**Hand-over after the visit to the university navigation group**

They need an outdoor autonomous robot cart. It carries their sensors and laptop along public footpaths for navigation trials and competitions. We would build 10 a year.

What they asked for:

- About 1 m/s with 5 kg of extra sensors on top. Three hours per charge at a mean 90 W, on 12 V to suit their lidar.
- Paved paths, ramps to 1:12, lips to 10 mm, and 40 mm free under the body. It must turn round on a path 1.2 m wide.
- Parked without power, it stays put on a 10° slope. Dead, it can still be pushed by hand.
- From 1 m/s down a 1:12 ramp it halts within 0.6 m when someone presses a stop at either end, when power fails, or when its front touches a person. It never restarts by itself.
- For their van: at most 660 mm long, 650 wide and 1,150 high. Two people lift it, so 45 kg at most without the extra sensors.
- Their lidar is 103 mm across and 87 high, with one central 1/4-20 thread below and sockets for two 4 mm pins 88.9 mm apart. It must look out at least 800 mm above ground, with a clear view all round.
- Also aboard: a 13.3-inch laptop (310 × 194 mm), used open; a satellite antenna under open sky; a green status light.
- An entry number 80 mm high, at the front and on the left.
- Dust and puddle spray, but no runs in rain.
- They rearrange sensors between trials, and work on the electronics with the sensors left in place.

Cost aim: €7,000 to build, without lidar, laptop and satellite equipment. We are a small prototype workshop with two fitters, and there is no money for tooling that serves only this product.

---

**1. What the footpath asks of wheels and brakes**

I plan on 42.7 kg with payload. A 1:12 ramp pulls back with 42.7 × 9.81 × 0.083 = 35 N, and a 10° slope with 73 N. On two driven wheels of 98 mm radius that is 1.7 and 3.6 N m each. Three hours at 90 W takes 270 Wh.

**2. Turning on a 1.2 m path**

Car-type steering loses. With a 400 mm wheelbase and 35° of lock, the turning centre lies 400/tan 35° = 571 mm off the centre line, so even the cart's middle circles 1.14 m. Four driven wheels could turn on the spot, but they scrub sideways and double the drives.

I choose two driven wheels in front and one 75 mm swivel caster behind. The cart turns about the middle of its axle, and its farthest corner guard sweeps 442 mm, so it needs 0.88 m.

**3. A frame that can be rearranged**

A welded frame needs a welding jig, and a folded body needs new holes for every sensor. Slotted 30 mm aluminium profile needs neither. The frame is 410 × 440 × 490 mm, from 22 lengths of five kinds including the mast.

Most rails end in a blind joint: an M8 button head in the neighbour's slot, tightened through a 6 mm hole that also sets the rail's place. Eighteen cast brackets brace the frame across the cart and hold the inner rails and the mast.

**4. Getting the axle through the frame's side**

Hung below the frame, a 52 mm gearmotor on a 98 mm high axle would push the frame's underside from 95 to 124 mm. Belts would let the motors sit higher, but add a shaft, bearings and a guard on each side. So the bottom side rails stop short of the front posts. The gearbox passes through that 56 mm gap with 2 mm on each side.

- **Drive plate:** 6.35 mm 6061 bridges the gap. Two 8 mm pins in the 8.2 mm slots of rail and post line it up.
- **Motor mount:** each gearmotor is 205 mm long with brake and encoder. Bolted to the plates' inner faces, the two would meet in the middle. A turned cup carries each one outward and leaves 53 mm between them for plugs. It also puts the tyre's centre within 0.5 mm of the shaft's middle, where about 140 N meets bearings rated at 350 N running. A 3 g jolt, 420 N, briefly exceeds that: the maker must confirm a shock rating above it, or the gearbox needs stronger output bearings. Then it is to be tested.
- **Motor:** 60 W, 3,000 rpm, 30:1. That gives 100 rpm, or 1.03 m/s, and 4.5 N m rated against 1.7 for the ramp plus rolling drag.
- **Hub:** it slides onto the keyed shaft and is held by an end screw, so wheel and hub come off without a puller.

**5. Stopping with nothing switched on**

Motor braking fails with the supply, so each motor has a spring-applied brake of 0.2 N m, or 6 N m at the wheel. Down 1:12 the two give (122 − 35)/42.7 = 2.0 m/s². From 1.03 m/s that is 0.26 m, plus 0.1 m while they close.

Hand levers rise 46 mm above the bottom deck and hold the brakes off for pushing. Stop buttons (rear right, front left), lever switches and a foam contact bumper all act on one safety relay with two contactors. Only its reset button restarts the cart. The bumper stands 55 mm ahead of the tyres and is 600 mm wide. It must sense across their 560 mm, and up to 20 mm at each end may be dead; at 536 mm it would miss the outer 12 mm of each tyre.

**6. Lead, low down**

A lithium battery would save several kilograms, but the 45 kg limit doesn't demand it and the cost aim speaks against it. A 12 V, 40 Ah lead battery holds 480 Wh. Its 12 kg lie on the bottom deck over two cross members, under two straps.

**7. A mast with a free centre**

The lidar's screw enters from below on its axis, exactly where a single post would stand. Two uprights 74 mm apart leave that space open and stop the lidar's plate from turning. At 440 mm long they put the lidar's eye at 1,069 mm. The status light's top is at 824 and its far edge 415 mm away, so beams down to 30° pass over it, as (1,069 − 824)/415 = tan 30.6°. Uprights of 312 mm would lose those steeper than 16°. The lidar plate's corners are rounded to 30 mm, since nearly square ones would cut in from 27°. The satellite antenna sits on the lidar's cap.

**8. Electronics that leave sideways**

Opening the control box from above would mean clearing the top deck. Instead it stands on its own deck, which lifts 8 mm, moves 34 mm forward and slides out to the right. Five branch fuses sit in its right wall and are changed from outside.

**9. Leads and spray**

- Drive leads are gripped in both lower decks, tied between them, and end in plugs. Those of motors and brakes face aft.
- A folded belly pan covers motors and plugs, 4.8 mm below the cans. It is open at both ends to drain.
- The battery's plus lead runs in a sleeve up to its 50 A fuse.
- The box has a gasket, sealing grommets and a membrane vent.

**Making, at ten a year**

- Profiles: sawn to a stop, cross-drilled or tapped as needed, anodised.
- Decks, pan, panel, bumper bar, tray, mast plates, the box's mounting plate: laser-cut 5052, folded where needed; threads are pressed-in nuts and standoffs.
- Drive plates, lidar plate, caster adapter: laser blanks in 6061, holes finished on a milling machine, with no jig of their own.
- Motor mounts and hubs: turned 6061. The mount's plate face, floor and pilot are cut in one chucking.
- End washers: turned stainless steel. Battery pad: cut EPDM sheet.
- Battery straps: bent flat bar.
- Corner guards and light cup: printed ASA, so no mould.
- Number cards: cut PET sheet.
- Two circuit boards, made to our layout.
- Bought: gearmotors, wheels, caster, bumper, battery, enclosure, safety parts, brackets.

**Assembly**

1. Load slot nuts and joint screws into the rails.
2. Build both sides, join them with the end rails, then add brackets, cross members and inner rails.
3. Fit the bottom deck.
4. Build each drive on the bench. Bring it in low, raise its lever through the deck and push it onto its pins.
5. Fit bumper, wheels, belly pan and caster.
6. Test the control box on its deck and slide it in.
7. Fit mast, top deck, lidar and small units, then panel, guards and cards.
8. Slide the battery in from the left and strap it down. Lay the remaining leads and set down the laptop; the main fuse goes in last.

For drive service, take off the wheel, the pan and the plugs, then the plate's four screws and the bumper bar's two on that side.

**Check against the brief**

- Speed: met, 1.03 m/s.
- Payload: met. At 3 g, 150 N on a 150 mm strip of top deck gives about 107 MPa at 90 mm right of the middle, and 145 at mid-span; 5052-H32 yields at about 193. The free space is small, front right and partly under the laptop's lid.
- Three hours on 12 V: met by calculation, using 56% of the battery's rating. At this draw lead gives about 85% of it, still 408 Wh against 270; an aged battery in frost is to be tested. The laptop runs on its own cells; whether they last as long is to be tested.
- 1:12 ramp: met, 1.7 N m a wheel plus rolling drag against 4.5 rated.
- 10 mm lips: to be tested. From rest the caster needs about 130 N. The motors' peak gives 204 N, but the tyres need a grip of 0.46, and 0.49 to climb the lip themselves.
- Ground clearance: met, 48 mm under the bumper against 40. Only the wheels and the caster's fork are lower.
- Turning: met, 0.88 m.
- Parking on 10°: met, 6 N m against 3.6, or about 4.2 when parked askew.
- Pushing by hand: missed. With both levers over the cart rolls, but they are low and worked stooping, there is no handle at standing height, and it can run away on a ramp. The levers must spring back unless a grip on such a handle is held, and the handle must fold out of the lidar's view for driving. Its hinge, and the cables that pull both levers from the grip, are to be worked out.
- Halt: about 0.4 m by calculation, of 0.6 allowed; wet grip to be tested. Safe contact with a person: missed. The bumper's 50 mm is far shorter than those 0.4 m, so the lidar must slow the cart near people. Lidar and laptop are no safety device, so a safety-rated front sensor must stop the cart short of anyone; its range and price are to be worked out. The bumper senses across the full width of both tyres.
- Stops at both ends, no self-restart: met.
- Size: met, 593 × 600 × 1,145 mm with the caster at its worst angle, within 660 × 650 × 1,150.
- Mass: met. The budget is 33 kg; adding up the pieces gives nearer 38, under the 45 allowed.
- Lidar foot: met, one 1/4-20 screw and two 4 mm pins 88.9 mm apart.
- Lidar height: met, 1,069 mm against 800. Clear view: missed by about 3° at the rear, where the antenna's lead crosses the window. Beams steeper than about 30° downward also meet the status light; the lidar's lowest is to be checked, as the van's height leaves only 5 mm more. For the group to decide: keep the 3° gap, or lower the antenna and lose part of its sky behind the lidar?
- Laptop: met, 310 × 194 mm, open at 122°. Open sky: met, the antenna is the cart's highest part. Status light: met, green, its top at 824 mm.
- Entry numbers: not met yet. The cards, 128 mm high in front and 117 on the left, have room for 80 mm figures, but these aren't in the model and must be printed on.
- Dust and spray: not met yet. The laptop and USB hub are unsealed and need a cover against dust and splashes, which is still to be designed; then the cart is to be tested.
- Rearranging sensors: met, by the free slots of frame and mast and by hook-and-loop pads; the top deck has no spare holes. Electronics access: met, once the box's leads are freed, the drives' ones under the belly pan.
- Cost: not costed; parts and fitters' hours are to be priced before release. Profile, laser-cut sheet, printed guards and the lead battery serve it. The front sensor may break it: safety scanners for outdoors cost thousands of euros.
- Tooling: met, no piece we make needs a mould, die or jig of its own.

One more weak spot: hard motor braking or reversing can lift the caster, from about 8.3 N m a wheel. The controller's software is to hold each motor to 6 A when it brakes and to 9 A when it drives backward, which gives 5.7 and 5.5 N m. That software is still to be written.

**Bumping into people and rolling away**

The model that follows has neither the front sensor nor the sprung brake levers with their handle. Both hold up its release, and so do the cover for laptop and USB hub, the entry numbers, the gearbox's shock rating, the pricing, the unwritten current limit and the group's answer on the antenna.

design.py (build123d, millimetres) builds the pieces and their assembly, and ends with product, the parts list, where each made piece names the folder of its shop programs. Its other words: bodies: what moves as one, the first standing still; joins: how the copies of a body hold; joints: a tree, each at 0 in the pose drawn; holds_by: the pair that keeps a setting, or hand, or load; stops: copies that meet at the end of a range; couples: gears, screws, belts and cables; rolls: how it runs on the floor; cables: drawn only; order: each copy with the way it comes from, and how far; show: about six seconds of the product at work; along: threaded on before the wire is fixed; bends: pressed aside as the other moves; carries: the load of its use; yearly: how many are made in a year; spec: the ratings, loads, sizes and flows of such a product; drives: what moves each axis; tools: tool points with their payload; unit: two parts of one bought reducer or screw; tolerances: datums, sizes and fits that matter, by piece. Part 1 of 4:

FILE: design.py
"""Outdoor autonomous mobile robot cart: a T-slot frame on two driven wheels and a caster.

x runs to the right along the rear rail, y forward to the drive wheels, z up from the ground.
"""

import math

from build123d import *


# ---- Stock and standard holes
THIN_SHEET, SHEET, DECK, PLATE, THICK_PLATE, CARD, TAPE = 1.21, 1.9, 3.04, 6.35, 7.94, 1, 0.3
BEND_R = 2
CLEAR = {3: 3.4, 4: 4.5, 5: 5.5, 6: 6.6, 8: 9}
PITCH = {3: 0.5, 4: 0.7, 5: 0.8, 6: 1, 8: 1.25}
EDGE, RING_EDGE = 0.5, 0.3  # lead-in chamfers on turned pieces
CLINCH_HOLE = 5.4  # self-clinching nut M4

# ---- Profile 30 x 30, slot 8, core for M8
PROFILE, PROFILE_R, SLOT_R = 30, 2, 0.5
SLOT_W, LIP, CAVITY_W, SLOT_DEPTH, SLOT_FLOOR_W = 8.2, 2, 16.5, 9, 9.4
CORE_D, VOID_D, VOID_AT = 6.8, 4.2, 11.6
HALF = PROFILE / 2
BRACKET, BRACKET_WALL, BRACKET_RIB, BRACKET_HOLE_AT = 28, 4, 2.5, 18
BRACKET_TAB, BRACKET_TAB_AT = (4, 8, 1.5), 6  # a tab on each leg lies in the slot
CORE_THREAD, KEY_HOLE = 22, 6  # blind joint: an M8 button head in the slot, tightened through a hole that also sets the rail's place
NUT_L, NUT_BALL_D, NUT_BALL_AT = 14, 3, 5  # a sprung ball keeps each slot nut where it is put

# ---- Frame
WIDTH, LENGTH, HEIGHT, UNDERSIDE = 410, 440, 490, 95
SIDE, INSIDE, TOP = WIDTH / 2, WIDTH / 2 - PROFILE, UNDERSIDE + HEIGHT
POST_X, REAR_Y, FRONT_Y = SIDE - HALF, HALF, LENGTH - HALF
LOW_Z, MID_Z, TOP_Z = UNDERSIDE + HALF, 330, TOP - HALF
END_RAIL, SIDE_RAIL = WIDTH - 2 * PROFILE, LENGTH - 2 * PROFILE
BOTTOM_RAIL = 324  # stops short of the front post to let the gearbox through
CROSS_Y = (108, 196)  # members under the battery
POST_KEY_HOLES, RAIL_KEY_HOLES = [z - UNDERSIDE for z in (LOW_Z, MID_Z, TOP_Z)], [y - PROFILE for y in CROSS_Y]
INNER_X = 100
GUARD, GUARD_WALL, GUARD_H, GUARD_CAP, GUARD_R, GUARD_EDGE = 55, 7, 24, 22, 4, 2

# ---- Decks, panel and cards
GROMMET_HOLE, SMALL_GROMMET_HOLE, GROMMET_LIP, GROMMET_RIM, GROMMET_WALL = 32, 18, 3, 2.5, 4
LOW_DECK_Z, MID_DECK_Z, DECK_Z = LOW_Z + HALF + SHEET, MID_Z + HALF + SHEET, TOP + SHEET
SKIRT_Y, SKIRT_H, SKIRT_GAP, SKIRT_R = (50, 260), 18, 0.5, 5
LOW_DECK_Y, LOW_DECK_FLAT = (PROFILE + 1, LENGTH - PROFILE - 1), SIDE + SKIRT_GAP - BEND_R
LOW_DECK_SCREWS = [(s * POST_X, y) for s in (-1, 1) for y in (180, 335)]
LOW_DECK_GROMMET, MID_DECK_GROMMET = (-25, 330), (-20, 348)  # each grips the drives' leads
LOW_DECK_WINDOW = ((-115, 115), (CROSS_Y[0] + HALF, CROSS_Y[1] - HALF))  # under the battery's tray
MID_DECK_WINDOW, MID_DECK_EAR = ((-80, 80), (98, 224)), 24  # under the box; the ear reaches round the grommet
MID_DECK_Y = (4, 33, 334)  # rear of the tongue, rear and front of the deck
MID_DECK_SCREWS = [(s * INNER_X, y) for s in (-1, 1) for y in (REAR_Y, 326)]
TOP_DECK_INSET = 2
TOP_DECK_SCREWS = [(s * x, y) for s in (-1, 1) for x, y in ((82, REAR_Y), (POST_X, 120), (120, FRONT_Y))]
TOP_DECK_GROMMETS = [(-147, 57), (-100, 355)]
WINDOW_X, WINDOW_Y, WINDOW_R = (-95, 126), (92, 260), 10  # lets cooling air reach the laptop's underside
PANEL_W, PANEL_Z = 404, (370, 553)
PANEL_SCREWS = [(s * POST_X, z) for s in (-1, 1) for z in (395, 510)]
CARD_Y, CARD_Z = (16, 154), (468, 585)

# ---- Gearmotor; distances along its shaft count outward from the gearbox's face
GEARBOX_D, GEARBOX_L, MOTOR_L, ENCODER_D, ENCODER_L, RATIO = 52, 58, 92, 36, 18, 30
BRAKE_D, BRAKE_L, BRAKE_DISC_D = 44, 33, 35  # spring-applied brake of 0.2 N m
LEVER_L, LEVER_W, LEVER_T, LEVER_SWING = 75, 10, 4, 35  # its hand release stands up through the bottom deck
MOTOR_END = -GEARBOX_L - MOTOR_L
BRAKE_END = MOTOR_END - BRAKE_L
LEVER_AT, LEVER_SEAT_D = BRAKE_END + 3, BRAKE_D - 4
MOTOR_PLUG, BRAKE_PLUG, BRAKE_PLUG_AT = (9, 12, 24), (8, 11, 14), BRAKE_END + 9  # keyed sockets with their plugs: out from the can, across, along
PILOT_D, PILOT_L, BOLT_CIRCLE, GEARBOX_THREAD = 32, 9.5, 42, 12  # face of a 52 mm planetary gearbox
SHAFT_D, SHAFT_SHOULDER, SHAFT_END, SHAFT_THREAD = 12, 7.5, 37, 14
KEY, KEY_L, KEY_AT, KEY_SEAT, KEYWAY_TO = 4, 20, 23, 2.5, 7.8  # DIN 6885 A 4 x 4 x 20

# ---- Drive; distances along the axle count outward from the frame's side
AXLE_Y, AXLE_Z = 382, 98
# The mount carries the gearbox out into the wheel, so that the tyre's centre lies over the middle of the shaft:
# 140 N a wheel with the payload, where the gearbox's two output bearings take 350 N running
MOTOR_MOUNT_D, MOTOR_MOUNT_BORE, MOTOR_MOUNT_DEPTH, MOTOR_MOUNT_FLOOR = 72, 53, 20, 6
MOTOR_MOUNT_CIRCLE, MOTOR_MOUNT_THREAD = 62, 11
GEARBOX_AT, MOTOR_MOUNT_L = PLATE + MOTOR_MOUNT_DEPTH, MOTOR_MOUNT_DEPTH + MOTOR_MOUNT_FLOOR
HUB_START, HUB_D, FLANGE_D, FLANGE_AT, FLANGE_T = GEARBOX_AT + SHAFT_SHOULDER, 24, 56, 50, 8
SPIGOT_D, SPIGOT_PLAY, HUB_END = 24, 0.1, 66
END_WASHER_D, END_WASHER_T = 20, 3
WEB_AT, WEB_T, DISH_D, DISH_R = FLANGE_AT + FLANGE_T, 6, 136, 3
RIM_AT, RIM_W, RIM_BED_D, RIM_FLANGE_D, RIM_FLANGE_T = 24, 50, 146, 152, 3
TYRE_D, TYRE_W, TYRE_R, SIPES = 2 * AXLE_Z, 52, 7, 36
DRIVE_PLATE_TAIL, DRIVE_PLATE_TOP, DRIVE_PLATE_BELLY, DRIVE_PLATE_R = 262, 172, 60, 6
DRIVE_PLATE_SCREWS = [(280, LOW_Z), (338, LOW_Z), (FRONT_Y, LOW_Z), (FRONT_Y, 158)]
DRIVE_PLATE_PINS, SLOT_PIN_D = [(309, LOW_Z), (FRONT_Y, 134)], 8  # one in the rail's slot, one in the post's
SLOT_PIN_HOLE = SLOT_PIN_D - 0.02
LEVER_X = SIDE + GEARBOX_AT + LEVER_AT  # the lever's inner face
LEVER_SLOT_X, LEVER_SLOT_Y = (LEVER_X - 2, LEVER_X + LEVER_T + 9), (AXLE_Y - 31, AXLE_Y + 8)  # room to swing, and to draw the drive off its pins

# ---- Belly pan under both gearmotors, screwed to the underside of the frame
PAN_W, PAN_Z, PAN_FLOOR_Y, PAN_SLOPE, PAN_FLANGE, PAN_R = 400, 66, (332, 398), 60, 24, 5
PAN_RISE = UNDERSIDE - THIN_SHEET - PAN_Z
PAN_RUN = PAN_RISE / math.tan(math.radians(PAN_SLOPE))
PAN_SCREWS = [(s * x, y) for s in (-1, 1) for x, y in ((POST_X, 304), (110, FRONT_Y))]

# ---- Bumper: a soft contact strip on a folded bar between the drive plates; it reaches out in front of both tyres, and is the cart's foremost part
BAR_Y, BAR_Z, BAR_H, BAR_DEPTH, BAR_RELIEF, NOSE_GAP = 485, 70, 44, 30, 2, 0.5  # its front face and its middle
BAR_FLAT = (SIDE - SHEET - BEND_R, BAR_H / 2 - SHEET - BEND_R)
BAR_FIXINGS = [(18, s * 8) for s in (-1, 1)]  # in each end tab: behind the front face, above the middle
BUMPER_W, BUMPER_FRONT_W, BUMPER_DEPTH, BUMPER_R, CARRIER_T, BUMPER_THREAD = 600, 540, 50, 12, 2, 9
CARRIER_RIB, CARRIER_RIB_PITCH = (580, 2, 12), 32  # two ribs in the foam carry the ends that stand out beyond the bar
BUMPER_SCREWS, BUMPER_OUTLET, BUMPER_OUTLET_HOLE = [(x, 0) for x in (-180, 0, 180)], (-85, 0), 12

# ---- Caster, 75 mm, with a four-hole plate
SWIVEL_Y, SWIVEL_ANGLE, TRAIL, CASTER_D, CASTER_W, CASTER_CORE_D = 20, 10, 32, 75, 25, 67
CASTER_PLATE, CASTER_HOLES = (70, 58), (57, 44)
CASTER_SHEET, RACE_D, RACE_H, FORK_GAP, CASTER_AXLE_D = 2.3, 44, 5, 29, 8
PEDAL_AT, PEDAL_PAD = (-32, 30), (13, 16)  # the lock's pedal, from the axle
CASTER_Z = UNDERSIDE - THICK_PLATE
ADAPTER_W = 112
ADAPTER_SCREWS = [(s * 45, y) for s in (-1, 1) for y in (REAR_Y, CROSS_Y[0])]
CASTER_SCREWS = [(s * CASTER_HOLES[0] / 2, SWIVEL_Y + t * CASTER_HOLES[1] / 2) for s in (-1, 1) for t in (-1, 1)]

# ---- Battery, 12 V 40 Ah, lying with its terminals to the rear
BATTERY_W, BATTERY_L, BATTERY_H, BATTERY_Y = 197, 170, 165, 151
TERMINAL_X, TERMINAL_Z, TERMINAL_WELL, TERMINAL_SUNK, LUG_L = 79, 139, 12, 4, 19
PAD_T, TRAY_LIP, BATTERY_PLAY = 3, 16, 1.5
STRAP_W, STRAP_T, STRAP_R, STRAP_SCREW_X, STRAP_END_X = 25, 3, 4, 117, 129
FOAM_T, FOAM_SQUEEZE, FOAM_X = 10, 2.7, 81  # foam stuck under the straps takes up the battery's tolerance
TRAY_Z = LOW_DECK_Z + SHEET
BATTERY_Z, BATTERY_FACE = TRAY_Z + PAD_T, BATTERY_Y - BATTERY_L / 2
TRAY_FLAT, TRAY_LIP_X = BATTERY_L / 2 + BATTERY_PLAY - BEND_R, BATTERY_W / 2 - 2
STRAP_INSIDE, STRAP_H = BATTERY_W / 2 + BATTERY_PLAY, BATTERY_Z + BATTERY_H + FOAM_T - FOAM_SQUEEZE - TRAY_Z
STRAP_SCREWS = [(s * STRAP_SCREW_X, y) for y in CROSS_Y for s in (-1, 1)]
FUSE_AT, FUSE_SIZE = (-46, 222), (64, 10, 15)
# Up to the fuse the plus lead lies in a sleeve, clamped close to the battery's lid; the other leads pass over it on stand-offs
SLEEVE_D, SLEEVE_BORE, SLEEVE_Y, MINUS_Y, BATTERY_CLIP_FOOT = 7, 5, BATTERY_FACE - 6, BATTERY_FACE - 23, 14
SLEEVE_BENDS, SLEEVE_CLIPS_AT = [(-52, SLEEVE_Y + 2, 305), (-22, SLEEVE_Y, 297), (5, SLEEVE_Y, 282), (22, SLEEVE_Y, 256), (12, SLEEVE_Y, 230)], (0.42, 0.72)
MINUS_CLIPS = [(28, 286, 200), (-30, 270, 215)]  # across, up, and the lead's heading there
PAIR_CLIPS = [(-80, 165, 5), (-2, 199, 40)]
HANDLE_EDGE, HANDLE_W, HANDLE_T = [(-94, 78), (-36, 51), (20, 56), (94, 86)], 22, 1.2  # upper edge of the carrying strap, across and up the battery

# ---- Control box; what is in it is placed from the middle of its floor
BOX_X, BOX_Y = 20, 161
BOX_W, BOX_L, BOX_H, BOX_WALL, BOX_R, BOX_BAND, BOX_BAND_H = 290, 250, 158, 3, 12, 4, 19
GASKET_T, BOX_LID_H, COLUMN_D, BOSS_D, BOSS_H = 4, 18, 16, 12, 13
BOX_COLUMNS = [(s * 135, t * 115) for s in (-1, 1) for t in (-1, 1)]
BOX_FEET = [(s * 55, t * 81) for s in (-1, 1) for t in (-1, 1)]
BOX_BOSSES = [(s * 111, t * 91) for s in (-1, 1) for t in (-1, 1)]
BATTERY_GROMMET = (113, -110)  # through the floor and the deck
SWITCH_THREAD, PANEL_THREAD, SWITCH_KEY = 30, 22, (4.8, 17.8)  # IEC 60947-5-1 panel holes; width and reach of the 30 mm one's keyway
SWITCH_RING_D, SWITCH_RING_H, KNOB_D = 48, 6, 26
SWITCH_BODY, SWITCH_POST_D, SWITCH_POST_H = (56, 56, 60), 14, 10  # behind the wall, with four M6 terminals on top
SWITCH_POSTS = {"in": (15, 47), "out": (-15, 47), "stop in": (15, 19), "stop out": (-15, 19)}  # across, and behind the wall's outside
BOX_PORTS = {  # place on the outside of the wall, outward direction, hole
    "rear grommet": ((-14, -BOX_L / 2, 75), (0, -1, 0), GROMMET_HOLE),
    "switch": ((76, -BOX_L / 2, 75), (0, -1, 0), SWITCH_THREAD + 0.5),
    "front grommet": ((-40, BOX_L / 2, 70), (0, 1, 0), GROMMET_HOLE),
    "usb": ((-108, BOX_L / 2, 38), (0, 1, 0), PANEL_THREAD + 0.5),
    "reset": ((BOX_W / 2, 50, 122), (1, 0, 0), PANEL_THREAD + 0.5),
    "charge": ((BOX_W / 2, -20, 122), (1, 0, 0), PANEL_THREAD + 0.5),
    "vent": ((90, BOX_L / 2, 60), (0, 1, 0), PANEL_THREAD + 0.5),
}
FUSE_BLOCK_AT, FUSE_BLOCK_NOSE, FUSE_BLOCK_EARS, FUSE_BLOCK_DEPTH = (BOX_W / 2, -30, 78), (70, 24), 84, 24  # through the right wall: the fuses are changed from outside
MOUNT_W, MOUNT_L, MOUNT_Z = 240, 200, BOSS_H + SHEET
BOARD_T, STANDOFF_D, STANDOFF_L, BOARD_HOLE, BOARD_MARGIN, BOARD_R = 1.6, 4.2, 10, 3.2, 5, 2
DRIVER_SIZE, DRIVER_AT = (120, 80), (-45, 56)
CONTROLLER_SIZE, CONTROLLER_AT = (84, 80), (63, 56)
BRIDGES_AT = {"left": (-32, 6), "right": (32, 6)}
DRIVER_PLUGS = {"supply": (0, -23), "precharge": (51, -24), "brake feed": (4, 26), **{f"{side} {plug}": (x, y + to) for side, (x, y) in BRIDGES_AT.items() for plug, to in (("motor", 23), ("signals", -26))}}
CONTROLLER_PLUGS = {"supply": (-27, -33), "safety": (-9.5, -33.5), "left brake": (10, -33), "right brake": (23, -33), "tower": (35, -16), "precharge": (35, 2), "bumper": (35, 16)}
CONTROLLER_PLUGS |= {"left signals": (-35, 14), "right signals": (-35, -12), "left encoder": (-22, 33), "right encoder": (22, 33), "usb": (0, 39)}
EAR_T, POST_H = 3, 3
CONVERTER_SIZE, CONVERTER_EARS, CONVERTERS_AT = (56, 38, 22), 66, [(-42, -14, 0), (-42, -58, 0)]  # x, y, turn
CONTACTOR_SIZE, CONTACTOR_EARS, CONTACTORS_AT = (44, 36, 50), 54, [(68, -22, 90), (22, -22, 90)]
SAFETY_SIZE, SAFETY_EARS, SAFETY_AT = (84, 22.5, 110), 94, (-96, -40, 90)
GROUND_BAR_SIZE, GROUND_BAR_EARS, GROUND_BAR_AT = (70, 16, 14), 80, (-2, -88, 0)

# ---- Mast and lidar
MAST_X, MAST_L, MAST_THREAD = 37, 440, 20  # long enough for beams down to 30 degrees to pass over the signal tower
MAST_TOP, MAST_W = TOP + MAST_L, 2 * MAST_X + PROFILE
MAST_NOTCH = MAST_X + HALF + BRACKET + 2
HEAD_PLATE_H = 32
HEAD_SCREW_Z = MAST_TOP - HEAD_PLATE_H / 2
FOOT_PLATE_W, FOOT_PLATE_Z = 200, (557, 660)
FOOT_SCREWS = [(s * x, z) for s in (-1, 1) for x, z in ((85, TOP_Z), (MAST_X, 645))]
MAST_CARD_W, MAST_CARD_Z = 174, (700, 828)
LIDAR_LEAD, CLIP_REACH, CLIP_Z = 5.5, 10, 776
LIDAR_D, LIDAR_BASE_H, LIDAR_WINDOW_H, LIDAR_CAP_H, LIDAR_WALL = 103, 13, 46, 28, 3
LIDAR_THREAD, LIDAR_SCREW_HOLE, LIDAR_PINS, PIN_D, PIN_L, COUNTERSINK_D = 6.35, 7, 88.9, 4, 12, 18  # lidar foot: 1/4-20 UNC and two pins
LIDAR_THREAD_L, LIDAR_SCREW_L, PIN_HOLE = 7.2, 14.3, PIN_D - 0.02
LIDAR_Z = MAST_TOP + THICK_PLATE
LIDAR_TOP = LIDAR_Z + LIDAR_BASE_H + LIDAR_WINDOW_H + LIDAR_CAP_H
GNSS_SIZE = (78, 60, 23)

# ---- On the top deck
HOOK_PAD, HOOK_PAD_T = (25, 36), 2
LAPTOP_W, LAPTOP_L, LAPTOP_T, LID_T, LID_GAP, LID_ANGLE, KNUCKLE_X = 310, 194, 12, 6.5, 2, 122, (110, 140)
HINGE_Y, HINGE_Z = 274, DECK_Z + HOOK_PAD_T + LAPTOP_T + LID_GAP
HINGE_R = LID_T - LID_GAP
SCREEN_T, SCREEN_RIM, SCREEN_ROOM = 1.5, 1.5, 1
LAPTOP_PADS = [(s * 139, y) for s in (-1, 1) for y in (110, 240)]
STOP_BOXES = [(143, 38, 0), (-167, 365, 90)]  # x, y, turn
STOP_W, STOP_H, STOP_LID_H, STOP_WALL, STOP_FIX, STOP_COLUMN = 69, 36, 22, 3, 23, 27
STOP_ENTRY, STOP_ENTRY_HOLE, CONTACT_BLOCK = (-8, 11.5), 11, (30, 30, 34)
COLLAR_D, COLLAR_H, BUTTON_D, BUTTON_H, PLUNGER_D, BUTTON_TRAVEL = 29, 17, 40, 21, 14, 4
CUP_AT, CUP_D, CUP_H, CUP_WALL, CUP_FLOOR, CUP_BOSS_H = (21, 32), 92, 49, 3, 7, 43
CUP_RAIL_SCREWS, CUP_DECK_SCREW, CUP_SEAT = [(s * 24, REAR_Y - CUP_AT[1]) for s in (-1, 1)], (0, 30), 11
CUP_HOLE, CUP_HOLE_D = (14, -36), 7  # cable way and drain, behind the rail
TOWER_BOLT_R, TOWER_BOLT_ANGLES, INSERT_D, INSERT_L = 32, (45, 135, 270), 5, 8
TOWER_FLANGE_D, TOWER_FLANGE_T, TOWER_BODY_H, TOWER_LENS_H = 76, 3, 111, 83
INTERFACE_AT, INTERFACE_SIZE, INTERFACE_PORT_Z = (-182, 214), (42, 70, 39), 32.5
RECEIVER_AT, RECEIVER_SIZE = (-184, 295), (38, 52, 27)
HUB_AT, HUB_SIZE = (-66, 52), (68, 38, 39)
ANTENNA_X, ANTENNA_H = -120, 55
IMU_AT, IMU_SIZE, IMU_EARS = (0, 370), (36, 36, 16), 46
USB_PLUG = ((12, 4.5, 10), (16, 8, 28))  # USB-A: the nose in the socket, and the body with its boot
NETWORK_PLUG = ((11.7, 8, 14), (13, 9, 28))  # RJ45
PLUG_GRIP = 0.04  # by which a plug spreads its socket's springs
LAPTOP_PORTS = [(-1, -178), (1, -22), (1, -42)]  # side, and place from the hinge: hub, GNSS receiver, lidar's network
GLAND_D, GLAND_L = 9, 14  # the lidar lead's gland and the antenna's SMA plug
TAPE_W, UNIT_TAPES_Y, RAIL_TAPES_Y, REAR_TAPES_X = 46, (205, 292, 366), (135, 260), (71, 133)
BOX_TAPE = [(-80, 485), (-66, 460), (-43, 441), (-2, 446), (-16, 485)]

# ---- Cables, over their insulation: 6, 2.5, 1.25 and 0.33 mm2, a sheathed pair of 0.2 mm2, and a sheathed lead of four cores
HEAVY, MOTOR_WIRE, WIRE, THIN, TWIN, MULTICORE = 4.3, 3.2, 2.8, 1.8, 2.8, 3.5
DRIVE_LEADS = {"right brake": MULTICORE, "right motor+": MOTOR_WIRE, "right motor-": MOTOR_WIRE, "left motor-": MOTOR_WIRE, "left motor+": MOTOR_WIRE}
DRIVE_LEADS |= {"left brake": MULTICORE, "left encoder": MULTICORE, "bumper": TWIN, "right encoder": MULTICORE}  # in turn round their bundle
LOW_LEADS = {name: d for name, d in DRIVE_LEADS.items() if name != "bumper"}
BUNDLE_TIE, BUNDLE_R = (-22, 346, 240), 5.2  # a tie halfway between the decks, and the radius on which the leads lie in it
SEALS = {  # wall, hole, radius on which the cables lie, and each cable in turn from the x axis on
    "rear": (BOX_WALL, GROMMET_HOLE, 8, (TWIN, WIRE, WIRE, TWIN, WIRE, THIN, THIN, WIRE)),
    "front": (BOX_WALL, GROMMET_HOLE, 8, tuple(DRIVE_LEADS.values())),
    "middle deck": (SHEET, GROMMET_HOLE, 8, tuple(DRIVE_LEADS.values())),
    "bottom deck": (SHEET, GROMMET_HOLE, 8, tuple(LOW_LEADS.values())),
    "floor": (BOX_WALL + SHEET, SMALL_GROMMET_HOLE, 3, (HEAVY, HEAVY)),
    "stop": (STOP_WALL, STOP_ENTRY_HOLE, 2, (TWIN, TWIN)),
}

# ---- Spiral wrap round the wires behind the box
WRAP_D, WRAP_BORE = 14, 12
UPPER_WRAP = [(-109, 20, 543), (-130, 20, 524), (-146, 20, 501), (-157, 20, 474)]
LOWER_WRAP = [(110, 20, 420), (87, 20, 395), (60, 20, 373), (28, 20, 359), (-10, 20, 355.2), (-48, 20, 358), (-77, 20, 369), (-96, 20, 389)]
TIES_AT = (0.08, 0.6)  # along each wrap

ON_FLOOR = (Align.CENTER, Align.CENTER, Align.MIN)
HANGING = (Align.CENTER, Align.CENTER, Align.MAX)


# ---------------------------------------------------------------- Sketches


def polygon(points, plane=Plane.XY, radius=0):
    """A closed outline, with its corners rounded if a radius is given."""
    with BuildSketch(plane) as sketch:
        with BuildLine():
            Polyline(*points, close=True)
        make_face()
        if radius:
            fillet(sketch.vertices(), radius)
    return sketch.sketch


def half_section(points):
    """Radius and height of the corners of a round piece."""
    return polygon(points, Plane.XZ)


def rounded(width, length, radius, z=0):
    with BuildSketch(Plane.XY.offset(z)) as sketch:
        RectangleRounded(width, length, radius)
    return sketch.sketch


def window(across, along, radius):
    """An opening between two values of x and two of y."""
    return polygon([(across[a], along[b]) for a, b in ((0, 0), (1, 0), (1, 1), (0, 1))], radius=radius)


def circles(points, diameter, z=0):
    with BuildSketch(Plane.XY.offset(z)) as sketch:
        with Locations(*points):
            Circle(diameter / 2)
    return sketch.sketch


def bent_section(points, plane, thickness=SHEET, radius=BEND_R):
    """Sheet along a centre line, with its inside radius at each bend."""
    with BuildSketch(plane) as sketch:
        with BuildLine():
            FilletPolyline(*points, radius=radius + thickness / 2)
        trace(line_width=thickness)
    return sketch.sketch


def mirrored(right_half):
    """An outline that is symmetric about x = 0."""
    return [*right_half, *((-x, y) for x, y in reversed(right_half))]


def polar(radius, angles):
    return [(radius * math.cos(math.radians(a)), radius * math.sin(math.radians(a))) for a in angles]


def ears(centre, spacing):
    """Two points either side of a centre, which may name a turn after its x and y."""
    turn = centre[2] if len(centre) > 2 else 0
    return moved(polar(spacing / 2, (turn + 180, turn)), centre)


def board_holes(size):
    """One at each corner, and a middle pair on a long board."""
    columns = (-1, 0, 1) if size[0] > 100 else (-1, 1)
    return [(s * (size[0] / 2 - BOARD_MARGIN), t * (size[1] / 2 - BOARD_MARGIN)) for s in columns for t in (-1, 1)]


def moved(points, by):
    return [(x + by[0], y + by[1]) for x, y in points]


def facing(origin, out, along=None):
    """A place on a face: z points out of it."""
    return Location(Plane(origin=origin, x_dir=along, z_dir=out))


def profile_section():
    slope = (CAVITY_W - SLOT_FLOOR_W) / 2
    slot = mirrored([(SLOT_W / 2, HALF + 1), (SLOT_W / 2, HALF - LIP), (CAVITY_W / 2, HALF - LIP), (CAVITY_W / 2, HALF - SLOT_DEPTH + slope), (SLOT_FLOOR_W / 2, HALF - SLOT_DEPTH)])
    with BuildSketch() as section:
        Rectangle(PROFILE, PROFILE)
        with PolarLocations(0, 4):
            Polygon(*reversed(slot), align=None, mode=Mode.SUBTRACT)
        fillet([v for v in section.vertices() if min(abs(v.X), abs(v.Y)) > HALF - 1], PROFILE_R)
        fillet([v for v in section.vertices() if min(abs(v.X), abs(v.Y)) < CAVITY_W / 2 + 1], SLOT_R)
        Circle(CORE_D / 2, mode=Mode.SUBTRACT)
        with GridLocations(2 * VOID_AT, 2 * VOID_AT, 2, 2):
            Circle(VOID_D / 2, mode=Mode.SUBTRACT)
    return section.sketch


BOLTS = polar(BOLT_CIRCLE / 2, (45, 135, 225, 315))
MOTOR_MOUNT_BOLTS = polar(MOTOR_MOUNT_CIRCLE / 2, (45, 135, 225, 315))
NOSE_HOLES = [(BAR_Y - back, BAR_Z + up) for back, up in BAR_FIXINGS]
TOWER_BOLTS = polar(TOWER_BOLT_R, TOWER_BOLT_ANGLES)
STANDOFFS = moved(board_holes(DRIVER_SIZE), DRIVER_AT) + moved(board_holes(CONTROLLER_SIZE), CONTROLLER_AT)
MOUNT_CLINCHES = [*(p for at in CONVERTERS_AT for p in ears(at, CONVERTER_EARS)), *(p for at in CONTACTORS_AT for p in ears(at, CONTACTOR_EARS)), *ears(SAFETY_AT, SAFETY_EARS), *ears(GROUND_BAR_AT, GROUND_BAR_EARS)]
STOP_SCREWS = [p for x, y, turn in STOP_BOXES for p in moved(polar(STOP_FIX * math.sqrt(2), (turn - 45, turn + 135)), (x, y))]
STOP_SCREWS_ON_RAILS = [(x, y) for x, y in STOP_SCREWS if abs(x) > INSIDE or y < PROFILE]
STOP_SCREWS_ON_DECK = [p for p in STOP_SCREWS if p not in STOP_SCREWS_ON_RAILS]
RAIL_FIXINGS, DECK_FIXINGS = STOP_SCREWS_ON_RAILS + moved(CUP_RAIL_SCREWS, CUP_AT), STOP_SCREWS_ON_DECK + ears(IMU_AT, IMU_EARS)
TOP_DECK_CLINCHES = DECK_FIXINGS + moved([CUP_DECK_SCREW], CUP_AT)


# ---------------------------------------------------------------- Frame


def make_post():
    """Key holes both ways at each level, so that one post serves all four corners."""
    with BuildPart() as post:
        extrude(profile_section(), amount=HEIGHT)
        with Locations(*(facing((0, 0, z), way) for z in POST_KEY_HOLES for way in ((1, 0, 0), (0, 1, 0)))):
            Hole(KEY_HOLE / 2)
    return post.part


def make_rail(length):
    """Its core is tapped M8 at both ends."""
    with BuildPart() as rail:
        extrude(profile_section(), amount=length)
        extrude(circles([(0, 0)], 8), amount=CORE_THREAD, mode=Mode.SUBTRACT)
        extrude(circles([(0, 0)], 8, length), amount=-CORE_THREAD, mode=Mode.SUBTRACT)
    return rail.part


def make_end_rail():
    return make_rail(END_RAIL)


def make_side_rail():
    return make_rail(SIDE_RAIL)


def make_bottom_rail():
    """Tapped at the rear, with a key hole for each cross member."""
    with BuildPart() as rail:
        extrude(profile_section(), amount=BOTTOM_RAIL)
        extrude(circles([(0, 0)], 8), amount=CORE_THREAD, mode=Mode.SUBTRACT)
        with Locations(*(facing((0, 0, z), (0, 1, 0)) for z in RAIL_KEY_HOLES)):
            Hole(KEY_HOLE / 2)
    return rail.part


def make_mast_upright():
    with BuildPart() as upright:
        extrude(profile_section(), amount=MAST_L)
        with Locations((0, 0, MAST_L)):
            Hole(4, MAST_THREAD)
    return upright.part


def make_corner_guard():
    """Its origin is the frame's corner: two walls, and a cap over the end of the post."""
    leg = GUARD - GUARD_WALL
    with BuildPart() as guard:
        outline = [(-GUARD_WALL, -GUARD_WALL), (leg, -GUARD_WALL), (leg, 0), (GUARD_CAP, 0), (0, GUARD_CAP), (0, leg), (-GUARD_WALL, leg)]
        extrude(polygon(outline, Plane.XY.offset(GUARD_WALL - GUARD_H)), amount=GUARD_H, dir=(0, 0, 1))
        fillet([e for e in guard.edges().filter_by(Axis.Z) if min(e.center().X, e.center().Y) < -1], GUARD_R)
        chamfer([e for e in guard.edges().group_by(Axis.Z)[-1] if min(e.center().X, e.center().Y) < -1], GUARD_EDGE)
        Box(GUARD, GUARD, GUARD_H, align=(Align.MIN, Align.MIN, Align.MAX), mode=Mode.SUBTRACT)
    return guard.part


def bottom_deck_openings():
    """The window under the battery, and a slot for each brake release lever."""
    return [window(*LOW_DECK_WINDOW, WINDOW_R), *(window([s * x for x in LEVER_SLOT_X], LEVER_SLOT_Y, 3) for s in (-1, 1))]


def make_bottom_deck():
    wall = SIDE + SKIRT_GAP + SHEET / 2
    with BuildPart() as deck:
        extrude(polygon(mirrored([(LOW_DECK_FLAT, y) for y in LOW_DECK_Y])), amount=SHEET, dir=(0, 0, 1))
        skirts = bent_section([(-wall, -SKIRT_H), (-wall, SHEET / 2), (wall, SHEET / 2), (wall, -SKIRT_H)], Plane.XZ.offset(-SKIRT_Y[0]))
        extrude(skirts, amount=SKIRT_Y[1] - SKIRT_Y[0], dir=(0, 1, 0))
        fillet(deck.edges().filter_by(Axis.X).group_by(Axis.Z)[0], SKIRT_R)
        with Locations(*LOW_DECK_SCREWS, *STRAP_SCREWS):
            Hole(CLEAR[6] / 2)
        with Locations(LOW_DECK_GROMMET):
            Hole(GROMMET_HOLE / 2)
        for opening in bottom_deck_openings():
            extrude(opening, amount=SHEET, both=True, mode=Mode.SUBTRACT)
    return deck.part


def make_middle_deck():
    left, right = BOX_X - BOX_W / 2 - 2, BOX_X + BOX_W / 2 + 2
    tongue, rear, front = MID_DECK_Y
    ear = moved(mirrored([(MID_DECK_EAR, front - MID_DECK_GROMMET[1]), (MID_DECK_EAR, MID_DECK_EAR)]), MID_DECK_GROMMET)
    with BuildPart() as deck:
        extrude(polygon([(left, tongue), (-left, tongue), (-left, rear), (right, rear), (right, front), *ear, (left, front)], radius=5), amount=SHEET, dir=(0, 0, 1))
        extrude(window(*MID_DECK_WINDOW, WINDOW_R), amount=SHEET, both=True, mode=Mode.SUBTRACT)
        with Locations(MID_DECK_GROMMET):
            Hole(GROMMET_HOLE / 2)
        with Locations(*MID_DECK_SCREWS):
            Hole(CLEAR[6] / 2)
        with Locations(*moved(BOX_FEET, (BOX_X, BOX_Y))):
            Hole(CLEAR[4] / 2)
        with Locations(*moved([BATTERY_GROMMET], (BOX_X, BOX_Y))):
            Hole(SMALL_GROMMET_HOLE / 2)
    return deck.part


def make_top_deck():
    edge, rear, front, corner = SIDE - TOP_DECK_INSET, TOP_DECK_INSET, LENGTH - TOP_DECK_INSET, GUARD_CAP
    notch = LENGTH - PROFILE - 1
    outline = mirrored([(edge - corner, rear), (edge, rear + corner), (edge, front - corner), (edge - corner, front), (MAST_NOTCH, front), (MAST_NOTCH, notch)])
    with BuildPart() as deck:
        extrude(polygon(outline, radius=2), amount=SHEET, dir=(0, 0, 1))
        with Locations(*TOP_DECK_SCREWS, (ANTENNA_X, REAR_Y)):
            Hole(CLEAR[6] / 2)
        with Locations(*TOP_DECK_GROMMETS):
            Hole(GROMMET_HOLE / 2)
        with Locations(*TOP_DECK_CLINCHES):
            Hole(CLINCH_HOLE / 2)
        with Locations(*RAIL_FIXINGS):
            Hole(CLEAR[4] / 2)
        extrude(window(WINDOW_X, WINDOW_Y, WINDOW_R), amount=SHEET, both=True, mode=Mode.SUBTRACT)
    return deck.part


def make_front_panel():
    """Drawn flat, its y being the height above the ground, as for the other upright plates."""
    with BuildPart() as panel:
        extrude(polygon(mirrored([(PANEL_W / 2, PANEL_Z[0]), (PANEL_W / 2, PANEL_Z[1])]), radius=5), amount=THIN_SHEET, dir=(0, 0, 1))
        with Locations(*PANEL_SCREWS):
            Hole(CLEAR[6] / 2)
    return panel.part


def make_number_card():
    (rear, front), (low, high) = CARD_Y, CARD_Z
    notch_y, notch_z = GUARD - GUARD_WALL + 1, TOP + GUARD_WALL - GUARD_H - 1
    with BuildPart() as card:
        extrude(polygon([(rear, low), (front, low), (front, high), (notch_y, high), (notch_y, notch_z), (rear, notch_z)], radius=3), amount=CARD, dir=(0, 0, 1))
    return card.part


# ---------------------------------------------------------------- Mast


def make_mast_card():
    with BuildPart() as card:
        extrude(polygon(mirrored([(MAST_CARD_W / 2, z) for z in MAST_CARD_Z]), radius=3), amount=CARD, dir=(0, 0, 1))
    return card.part


def make_mast_foot_plate():
    low, high = FOOT_PLATE_Z
    with BuildPart() as plate:
        extrude(polygon(mirrored([(FOOT_PLATE_W / 2, low), (FOOT_PLATE_W / 2, TOP), (MAST_W / 2, high)]), radius=4), amount=DECK, dir=(0, 0, 1))
        with Locations(*FOOT_SCREWS):
            Hole(CLEAR[6] / 2)
    return plate.part


def make_mast_head_plate():
    with BuildPart() as plate:
        extrude(rounded(MAST_W, HEAD_PLATE_H, 2), amount=DECK)
        with Locations(*ears((0, 0), 2 * MAST_X)):
            Hole(CLEAR[6] / 2)
    return plate.part


def make_lidar_plate():
    with BuildPart() as plate:
        extrude(rounded(MAST_W, MAST_W, 30), amount=THICK_PLATE)  # its corners stay out of the lowest beams
        Hole(LIDAR_SCREW_HOLE / 2)
        with Locations((0, -LIDAR_PINS / 2), (0, LIDAR_PINS / 2)):
            Hole(PIN_HOLE / 2)
        with Locations((-MAST_X, 0, THICK_PLATE), (MAST_X, 0, THICK_PLATE)):
            CounterSinkHole(CLEAR[8] / 2, COUNTERSINK_D / 2, counter_sink_angle=90)
    return plate.part


# ---------------------------------------------------------------- Drive


def from_axle(points):
    return moved(points, (-AXLE_Y, -AXLE_Z))


def make_drive_plate():
    """Carries the motor mount between the bottom rail and the front post, and the bumper's bar on its nose; x is forward, y up."""
    rail_top, post = UNDERSIDE + PROFILE, LENGTH - PROFILE
    nose = [(BAR_Y - BAR_DEPTH - DRIVE_PLATE_R, DRIVE_PLATE_BELLY), (BAR_Y - BAR_DEPTH + DRIVE_PLATE_R, BAR_Z - BAR_H / 2), *((BAR_Y - NOSE_GAP, BAR_Z + s * BAR_H / 2) for s in (-1, 1))]
    outline = [(DRIVE_PLATE_TAIL, UNDERSIDE), (AXLE_Y - 70, UNDERSIDE), (AXLE_Y - 26, DRIVE_PLATE_BELLY), *nose, (LENGTH, LOW_Z), (LENGTH, DRIVE_PLATE_TOP), (post, DRIVE_PLATE_TOP), (AXLE_Y - 50, rail_top), (DRIVE_PLATE_TAIL, rail_top)]
    with BuildPart() as plate:
        extrude(polygon(from_axle(outline), radius=DRIVE_PLATE_R), amount=PLATE, dir=(0, 0, 1))
        Hole(GEARBOX_D / 2 + 0.25)
        with Locations(*MOTOR_MOUNT_BOLTS):
            Hole(CLEAR[4] / 2)
        with Locations(*from_axle(DRIVE_PLATE_SCREWS)):
            Hole(CLEAR[6] / 2)
        with Locations(*from_axle(DRIVE_PLATE_PINS)):
            Hole(SLOT_PIN_HOLE / 2)
        with Locations(*from_axle(NOSE_HOLES)):
            Hole(CLEAR[4] / 2)
    return plate.part


def make_belly_pan():
    """Keeps stones and spray off motors, brakes, encoders and plugs; it drains at both ends"""
    (rear, front), floor, flange = PAN_FLOOR_Y, THIN_SHEET / 2, PAN_RISE + THIN_SHEET / 2
    line = [(rear - PAN_RUN - PAN_FLANGE, flange), (rear - PAN_RUN, flange), (rear, floor), (front, floor), (front + PAN_RUN, flange), (front + PAN_RUN + PAN_FLANGE, flange)]
    with BuildPart() as pan:
        extrude(bent_section(line, Plane.YZ, THIN_SHEET), amount=PAN_W / 2, both=True)
        corners = pan.edges().filter_by(Axis.Z).group_by(Axis.Y)
        fillet(corners[0] + corners[-1], PAN_R)
        with Locations(*PAN_SCREWS):
            Hole(CLEAR[6] / 2)
    return pan.part


def make_bumper_bar():
    """A channel with a tab at each end; its front face lies on z = 0, and y is up"""
    (long, high), end, side = BAR_FLAT, SIDE - SHEET / 2, (BAR_H - SHEET) / 2
    with BuildPart() as bar:
        extrude(bent_section([(-side, BAR_DEPTH), (-side, SHEET / 2), (side, SHEET / 2), (side, BAR_DEPTH)], Plane.YZ), amount=long - BAR_RELIEF, both=True)
        extrude(bent_section([(-end, BAR_DEPTH), (-end, SHEET / 2), (end, SHEET / 2), (end, BAR_DEPTH)], Plane.XZ), amount=high - BAR_RELIEF, both=True)
        with Locations(*BUMPER_SCREWS):
            Hole(CLEAR[4] / 2)
        with Locations(BUMPER_OUTLET):
            Hole(BUMPER_OUTLET_HOLE / 2)
        with Locations(*(facing((0, up, back), (1, 0, 0)) for back, up in BAR_FIXINGS)):
            Hole(CLINCH_HOLE / 2)
    return bar.part


def make_motor_mount():
    """A cup on the drive plate; the gearbox is piloted in its floor and screwed to it"""
    pilot, bore, outside = PILOT_D / 2, MOTOR_MOUNT_BORE / 2, MOTOR_MOUNT_D / 2
    with BuildPart() as mount:
        revolve(half_section([(bore, 0), (outside, 0), (outside, MOTOR_MOUNT_L), (pilot, MOTOR_MOUNT_L), (pilot, MOTOR_MOUNT_DEPTH), (bore, MOTOR_MOUNT_DEPTH)]), Axis.Z)
        ends, floor = mount.edges().filter_by(GeomType.CIRCLE).group_by(Axis.Z)[::2], mount.edges().filter_by(GeomType.CIRCLE).group_by(Axis.Z)[1]
        chamfer(ends[0] + ends[1] + [floor.sort_by(SortBy.RADIUS)[0]], EDGE)
        with Locations(*BOLTS):
            Hole(CLEAR[5] / 2)
        extrude(circles(MOTOR_MOUNT_BOLTS, 4), amount=MOTOR_MOUNT_THREAD, mode=Mode.SUBTRACT)
        extrude(circles(MOTOR_MOUNT_BOLTS, 4 - PITCH[4]), amount=MOTOR_MOUNT_THREAD + 3 * PITCH[4], mode=Mode.SUBTRACT)
    return mount.part


END_WASHER = (CLEAR[5], END_WASHER_D, END_WASHER_T)  # bore, outside, length


def make_end_washer():
    with BuildPart() as washer:
        Cylinder(END_WASHER_D / 2, END_WASHER_T, align=ON_FLOOR)
        Hole(CLEAR[5] / 2)
        chamfer(washer.edges().filter_by(GeomType.CIRCLE), RING_EDGE)
    return washer.part


def make_wheel_hub():
    """Slides onto the keyed shaft up to its shoulder; flange and spigot for the wheel."""
    bore, boss, flange, spigot = SHAFT_D / 2, HUB_D / 2, FLANGE_D / 2, (SPIGOT_D - SPIGOT_PLAY) / 2
    section = [(bore + EDGE, HUB_START), (boss - EDGE, HUB_START), (boss, HUB_START + EDGE), (boss, FLANGE_AT)]
    section += [(flange - EDGE, FLANGE_AT), (flange, FLANGE_AT + EDGE), (flange, WEB_AT - EDGE), (flange - EDGE, WEB_AT), (spigot, WEB_AT), (spigot, HUB_END - EDGE), (spigot - EDGE, HUB_END)]
    section += [(bore, HUB_END), (bore, HUB_START + EDGE)]
    with BuildPart() as hub:
        revolve(half_section(section), Axis.Z)
        with Locations((0, 0, HUB_START)):
            Box(KEYWAY_TO, KEY, HUB_END - HUB_START, align=(Align.MIN, Align.CENTER, Align.MIN), mode=Mode.SUBTRACT)
        with Locations(*BOLTS):
            Hole(2.5)
    return hub.part


def make_caster_adapter():
    """Spans from the rear rail to the first cross member"""
    tongue, half = SWIVEL_Y - CASTER_PLATE[1] / 2 - 2, ADAPTER_W / 2
    with BuildPart() as adapter:
        extrude(polygon(mirrored([(CASTER_PLATE[0] / 2 + 3, tongue), (half, 3), (half, CROSS_Y[0] + 12)]), radius=5), amount=THICK_PLATE, dir=(0, 0, 1))
        with Locations(*ADAPTER_SCREWS):
            Hole(CLEAR[6] / 2)
        with Locations(*CASTER_SCREWS):
            Hole(3)
    return adapter.part


# ---------------------------------------------------------------- Battery holder, mounting plate, boards, tower cup


def make_battery_tray():
    """Its lips stop the battery fore and aft; the straps' screws pass through its ears."""
    wall = BATTERY_L / 2 + BATTERY_PLAY + SHEET / 2
    with BuildPart() as tray:
        Box(2 * STRAP_END_X, 2 * TRAY_FLAT, SHEET, align=ON_FLOOR)
        extrude(bent_section([(-wall, TRAY_LIP), (-wall, SHEET / 2), (wall, SHEET / 2), (wall, TRAY_LIP)], Plane.YZ), amount=TRAY_LIP_X, both=True)
        with Locations(*moved(STRAP_SCREWS, (0, -BATTERY_Y))):
            Hole(CLEAR[6] / 2)
    return tray.part


def make_battery_pad():
    """The battery stands on it"""
    with BuildPart() as pad:
        extrude(rounded(BATTERY_W - 17, BATTERY_L - 20, 10), amount=PAD_T)
    return pad.part


def make_battery_strap():
    leg, top = STRAP_INSIDE + STRAP_T / 2, STRAP_H + STRAP_T / 2
    with BuildPart() as strap:
        extrude(bent_section(mirrored([(STRAP_END_X, STRAP_T / 2), (leg, STRAP_T / 2), (leg, top)]), Plane.XZ, STRAP_T, STRAP_R), amount=STRAP_W / 2, both=True)
        with Locations(*ears((0, 0), 2 * STRAP_SCREW_X)):
            Hole(CLEAR[6] / 2)
    return strap.part


def make_mounting_plate():
    """Carries the electrics in the box"""
    with BuildPart() as plate:
        extrude(rounded(MOUNT_W, MOUNT_L, 6), amount=SHEET)
        with Locations(*BOX_BOSSES):
            Hole(CLEAR[4] / 2)
        with Locations(*MOUNT_CLINCHES):
            Hole(CLINCH_HOLE / 2)
        with Locations(*STANDOFFS):
            Hole(STANDOFF_D / 2)
    return plate.part


def make_board(size):
    with BuildPart() as board:
        extrude(rounded(*size, BOARD_R), amount=BOARD_T)
        with Locations(*board_holes(size)):
            Hole(BOARD_HOLE / 2)
    return board.part


def make_driver_board():
    return make_board(DRIVER_SIZE)


def make_controller_board():
    return make_board(CONTROLLER_SIZE)


def make_tower_cup():
    with BuildPart() as cup:
        Cylinder(CUP_D / 2, CUP_H, align=ON_FLOOR)
        chamfer(cup.edges().filter_by(GeomType.CIRCLE), EDGE)
        extrude(circles([(0, 0)], CUP_D - 2 * CUP_WALL, CUP_FLOOR), amount=CUP_H, mode=Mode.SUBTRACT)
        extrude(circles(TOWER_BOLTS, BOSS_D), amount=CUP_BOSS_H)
        for angle in TOWER_BOLT_ANGLES:  # ribs tie the bosses to the wall
            with Locations(Rot(0, 0, angle) * Pos(TOWER_BOLT_R, 0, 0)):
                Box(CUP_D / 2 - TOWER_BOLT_R - 1, CUP_WALL, CUP_BOSS_H, align=(Align.MIN, Align.CENTER, Align.MIN))
        extrude(circles(TOWER_BOLTS, INSERT_D, CUP_BOSS_H), amount=-INSERT_L - 2, mode=Mode.SUBTRACT)
        extrude(circles([CUP_DECK_SCREW], BOSS_D), amount=CUP_SEAT)
        with Locations(*CUP_RAIL_SCREWS, CUP_DECK_SCREW):
            Hole(CLEAR[4] / 2)
        with Locations(CUP_HOLE):
            Hole(CUP_HOLE_D / 2)
    return cup.part


# ---------------------------------------------------------------- Bought: fasteners and frame fittings

SOCKET_HEADS = {3: (5.5, 2.5), 4: (7, 3), 5: (8.5, 4), 6: (10, 5), LIDAR_THREAD: (9.5, 4.76)}  # head diameter, key
BUTTON_HEADS = {4: (7.6, 2.2, 2.5), 5: (9.5, 2.75, 3), 6: (10.5, 3.3, 4), 8: (14, 4.4, 5)}  # head diameter, height, key


def hexagon(across_flats, z=0):
    with BuildSketch(Plane.XY.offset(z)) as sketch:
        RegularPolygon(across_flats / 2, 6, major_radius=False)
    return sketch.sketch


def shank(d, length):
    return [(0, -length), (0.4 * d, -length), (d / 2, 0.1 * d - length)]


def make_socket_screw(d, length):
    head, key = SOCKET_HEADS[d]
    with BuildPart() as screw:
        revolve(half_section([*shank(d, length), (d / 2, 0), (head / 2, 0), (head / 2, 0.9 * d), (0.45 * head, d), (0, d)]), Axis.Z)
        extrude(hexagon(key, d), amount=-0.55 * d, mode=Mode.SUBTRACT)
    return screw.part


def make_button_screw(d, length):
    head, height, key = BUTTON_HEADS[d]
    rim, crown = (head / 2, 0.15 * height), (0.62 * key, height)
    with BuildPart() as screw:
        with BuildSketch(Plane.XZ):
            with BuildLine():
                Polyline(crown, (0, height), *shank(d, length), (d / 2, 0), (head / 2, 0), rim)
                RadiusArc(crown, rim, 0.6 * head)
            make_face()
        revolve(axis=Axis.Z)
        extrude(hexagon(key, height), amount=-0.6 * height, mode=Mode.SUBTRACT)
    return screw.part

def make_countersunk_screw(d, length):
    with BuildPart() as screw:
        revolve(half_section([*shank(d, length), (d / 2, -0.62 * d), (1.12 * d, 0), (0, 0)]), Axis.Z)
        extrude(hexagon(5), amount=-3.5, mode=Mode.SUBTRACT)
    return screw.part


def make_terminal_bolt():
    with BuildPart() as bolt:
        revolve(half_section([*shank(6, 10), (3, 0), (0, 0)]), Axis.Z)
        extrude(hexagon(10), amount=4)
    return bolt.part


def make_slot_nut(d):
    """For slot 8. Its origin is on the profile's face, and x runs along the slot."""
    with BuildPart() as nut:
        extrude(polygon(mirrored([(4.5, -8), (7, -5.5), (7, -LIP), (3.8, -LIP), (3.8, -0.6)]), Plane.YZ), amount=NUT_L / 2, both=True)
        with Locations((NUT_BALL_AT, 0, NUT_BALL_D / 2 - SLOT_DEPTH)):
            Sphere(NUT_BALL_D / 2)
        Hole(d / 2)
    return nut.part


def make_corner_bracket():
    with BuildPart() as bracket:
        extrude(polygon([(0, 0), (BRACKET, 0), (BRACKET, BRACKET_WALL), (BRACKET_WALL, BRACKET), (0, BRACKET)], Plane.XZ), amount=BRACKET / 2, both=True)
        with Locations((BRACKET_WALL, 0, BRACKET_WALL)):
            Box(BRACKET, BRACKET - 2 * BRACKET_RIB, BRACKET, align=(Align.MIN, Align.CENTER, Align.MIN), mode=Mode.SUBTRACT)
        with Locations((BRACKET_HOLE_AT, 0, 0), facing((0, 0, BRACKET_HOLE_AT), (1, 0, 0))):
            Hole(CLEAR[6] / 2)
        with Locations((BRACKET_TAB_AT, 0, 0), facing((0, 0, BRACKET_TAB_AT), (1, 0, 0), (0, 0, 1))):
            Box(*BRACKET_TAB, align=HANGING)
    return bracket.part


def make_tube(bore, outside, low, high):
    with BuildPart() as tube:
        revolve(half_section([(bore / 2, low), (outside / 2, low), (outside / 2, high), (bore / 2, high)]), Axis.Z)
    return tube.part


def make_clinch_nut():
    with BuildPart() as nut:
        revolve(half_section([(2, -0.9), (CLINCH_HOLE / 2, -0.9), (CLINCH_HOLE / 2, 0), (3.95, 0), (3.95, 2), (2, 2)]), Axis.Z)
    return nut.part


def make_dowel(diameter):
    with BuildPart() as dowel:
        Cylinder(diameter / 2, PIN_L, align=ON_FLOOR)
        chamfer(dowel.edges().filter_by(GeomType.CIRCLE), diameter / 10)
    return dowel.part


def make_grommet(wall, hole=GROMMET_HOLE):
    """Its origin is on the outside of the wall."""
    bore, neck, lip = hole / 2 - min(GROMMET_WALL, hole / 6), hole / 2, hole / 2 + min(GROMMET_RIM, hole / 8)
    with BuildPart() as grommet:
        revolve(half_section([(bore, -wall - GROMMET_LIP), (lip, -wall - GROMMET_LIP), (lip, -wall), (neck, -wall), (neck, 0), (lip, 0), (lip, GROMMET_LIP), (bore, GROMMET_LIP)]), Axis.Z)
        ends = grommet.edges().filter_by(GeomType.CIRCLE).group_by(Axis.Z)
        fillet(ends[0] + ends[-1], min(GROMMET_LIP / 2, hole / 10))
    return grommet.part


def cable_ways(name):
    _, _, radius, cables = SEALS[name]
    return polar(radius, [360 * k / len(cables) for k in range(len(cables))])


def make_sealing_grommet(name):
    """A grommet with a closed middle, slit so that leads go in with their plugs on; it grips each one."""
    wall, hole, _, cables = SEALS[name]
    with BuildPart() as grommet:
        add(make_grommet(wall, hole))
        extrude(circles([(0, 0)], hole - 1), amount=-wall)
        for way, diameter in zip(cable_ways(name), cables):
            with Locations(way):
                Hole(diameter / 2)
    return grommet.part


def make_hook_pad():
    with BuildPart() as pad:
        extrude(rounded(*HOOK_PAD, 3), amount=HOOK_PAD_T)
    return pad.part


def make_wrap(path, outside=WRAP_D, bore=WRAP_BORE):
    """A sleeve round leads; a spiral wrap's helical strip is drawn as a closed tube too"""
    with BuildPart() as wrap:
        with BuildSketch(Plane(origin=path @ 0, z_dir=path % 0)):
            Circle(outside / 2)
            Circle(bore / 2, mode=Mode.SUBTRACT)
        sweep(path=path)
    return wrap.part


def make_cable_tie(points, along, face):
    """A band round the wrap, on a self-adhesive foot at the height of the face that it sticks to."""
    path = Spline(*points)
    centre, way = path @ along, path % along
    up = Vector(0, 0, math.copysign(1, centre.Z - face))
    with BuildPart() as tie:
        with Locations(facing((centre.X, centre.Y, face), up)):
            Box(18, 18, 1, align=ON_FLOOR)
            Box(3, 4, abs(centre.Z - face), align=ON_FLOOR)
        with Locations(facing(centre, way)):
            Cylinder(WRAP_D / 2 + 1.1, 4)
            Cylinder(WRAP_D / 2 + 0.1, 24, mode=Mode.SUBTRACT)
    return tie.part


def make_cable_clip(cable, reach, foot=18, long=8):
    """Its origin is on the cable, which runs along z; its foot sticks to a face on the -x side."""
    with BuildPart() as clip:
        with Locations(facing((-reach, 0, 0), (1, 0, 0), (0, 0, 1))):
            Box(foot, foot, 1, align=ON_FLOOR)
            Box(long - 2, 3, reach, align=ON_FLOOR)
        Cylinder(cable / 2 + 1.5, long)
        Hole(cable / 2 + 0.25)
    return clip.part


def make_bumper_carrier():
    """The bumper's backing strip, with tapped bushes and the outlet of its lead; its back lies on z = 0"""
    with BuildPart() as carrier:
        extrude(rounded(BUMPER_W, BAR_H, 4), amount=-CARRIER_T)
        with GridLocations(0, CARRIER_RIB_PITCH, 1, 2):
            Box(*CARRIER_RIB, align=HANGING)
        extrude(circles(BUMPER_SCREWS, BOSS_D), amount=-BUMPER_THREAD - 1)
        extrude(circles(BUMPER_SCREWS, 4), amount=-BUMPER_THREAD, mode=Mode.SUBTRACT)
        extrude(circles([BUMPER_OUTLET], GLAND_D), amount=GLAND_L)
    return carrier.part


def make_bumper():
    """Skinned foam round a chain of contacts that any pressure opens; its ends sweep back"""
    plan = mirrored([(BUMPER_W / 2, -CARRIER_T), (BUMPER_W / 2, -CARRIER_T - BUMPER_R), (BUMPER_FRONT_W / 2, -BUMPER_DEPTH)])
    with BuildPart() as bumper:
        extrude(polygon(plan, Plane.XZ), amount=BAR_H / 2, both=True)
        fillet([e for e in bumper.edges().filter_by(Axis.Y) if e.center().Z < -CARRIER_T - 1], 2 * BUMPER_R)
        fillet(bumper.edges().filter_by(Axis.X).group_by(Axis.Z)[0], BUMPER_R / 2)
        extrude(circles(BUMPER_SCREWS, BOSS_D), amount=-BUMPER_THREAD - 1, mode=Mode.SUBTRACT)
        with GridLocations(0, CARRIER_RIB_PITCH, 1, 2):
            Box(*CARRIER_RIB, align=HANGING, mode=Mode.SUBTRACT)
    return bumper.part


# ---------------------------------------------------------------- Bought: gearmotor, wheel, caster


def key_outline(x):
    with BuildSketch(Plane(origin=(x, 0, KEY_AT), x_dir=(0, 0, 1), z_dir=(1, 0, 0))) as sketch:
        SlotOverall(KEY_L, KEY)
    return sketch.sketch


def make_gearbox_housing():
    outside = GEARBOX_D / 2
    section = [(8.55, 7), (13, 7), (13, PILOT_L), (PILOT_D / 2 - EDGE, PILOT_L), (PILOT_D / 2, PILOT_L - EDGE), (PILOT_D / 2, 0), (outside, 0)]
    section += [(outside, 1 - GEARBOX_L), (outside - 1, -GEARBOX_L), (6, -GEARBOX_L), (6, -54), (22, -54), (22, -14), (8.55, -14)]
    with BuildPart() as housing:
        revolve(half_section(section), Axis.Z)
        with Locations(*BOLTS):
            Hole(2.5, GEARBOX_THREAD)
    return housing.part


def make_gearbox_output():
    """The output shaft, drawn in one with the carriers and toothless planets of both stages"""
    with BuildPart() as output:
        revolve(half_section([(0, -20), (19, -20), (19, -14.1), (8.5, -14.1), (8.5, SHAFT_SHOULDER), (SHAFT_D / 2, SHAFT_SHOULDER), (SHAFT_D / 2, SHAFT_END - EDGE), (SHAFT_D / 2 - EDGE, SHAFT_END), (0, SHAFT_END)]), Axis.Z)
        extrude(circles(polar(13.5, (0, 120, 240)), 16, -33), amount=13)
        extrude(circles([(0, 0)], 9, -33), amount=12)
        extrude(circles([(0, 0)], 38, -39), amount=6)
        extrude(circles(polar(13.5, (60, 180, 300)), 16, -52), amount=13)
        extrude(key_outline(SHAFT_D / 2 - KEY_SEAT), amount=KEY, mode=Mode.SUBTRACT)
        extrude(circles([(0, 0)], 5, SHAFT_END), amount=-SHAFT_THREAD, mode=Mode.SUBTRACT)
    return output.part
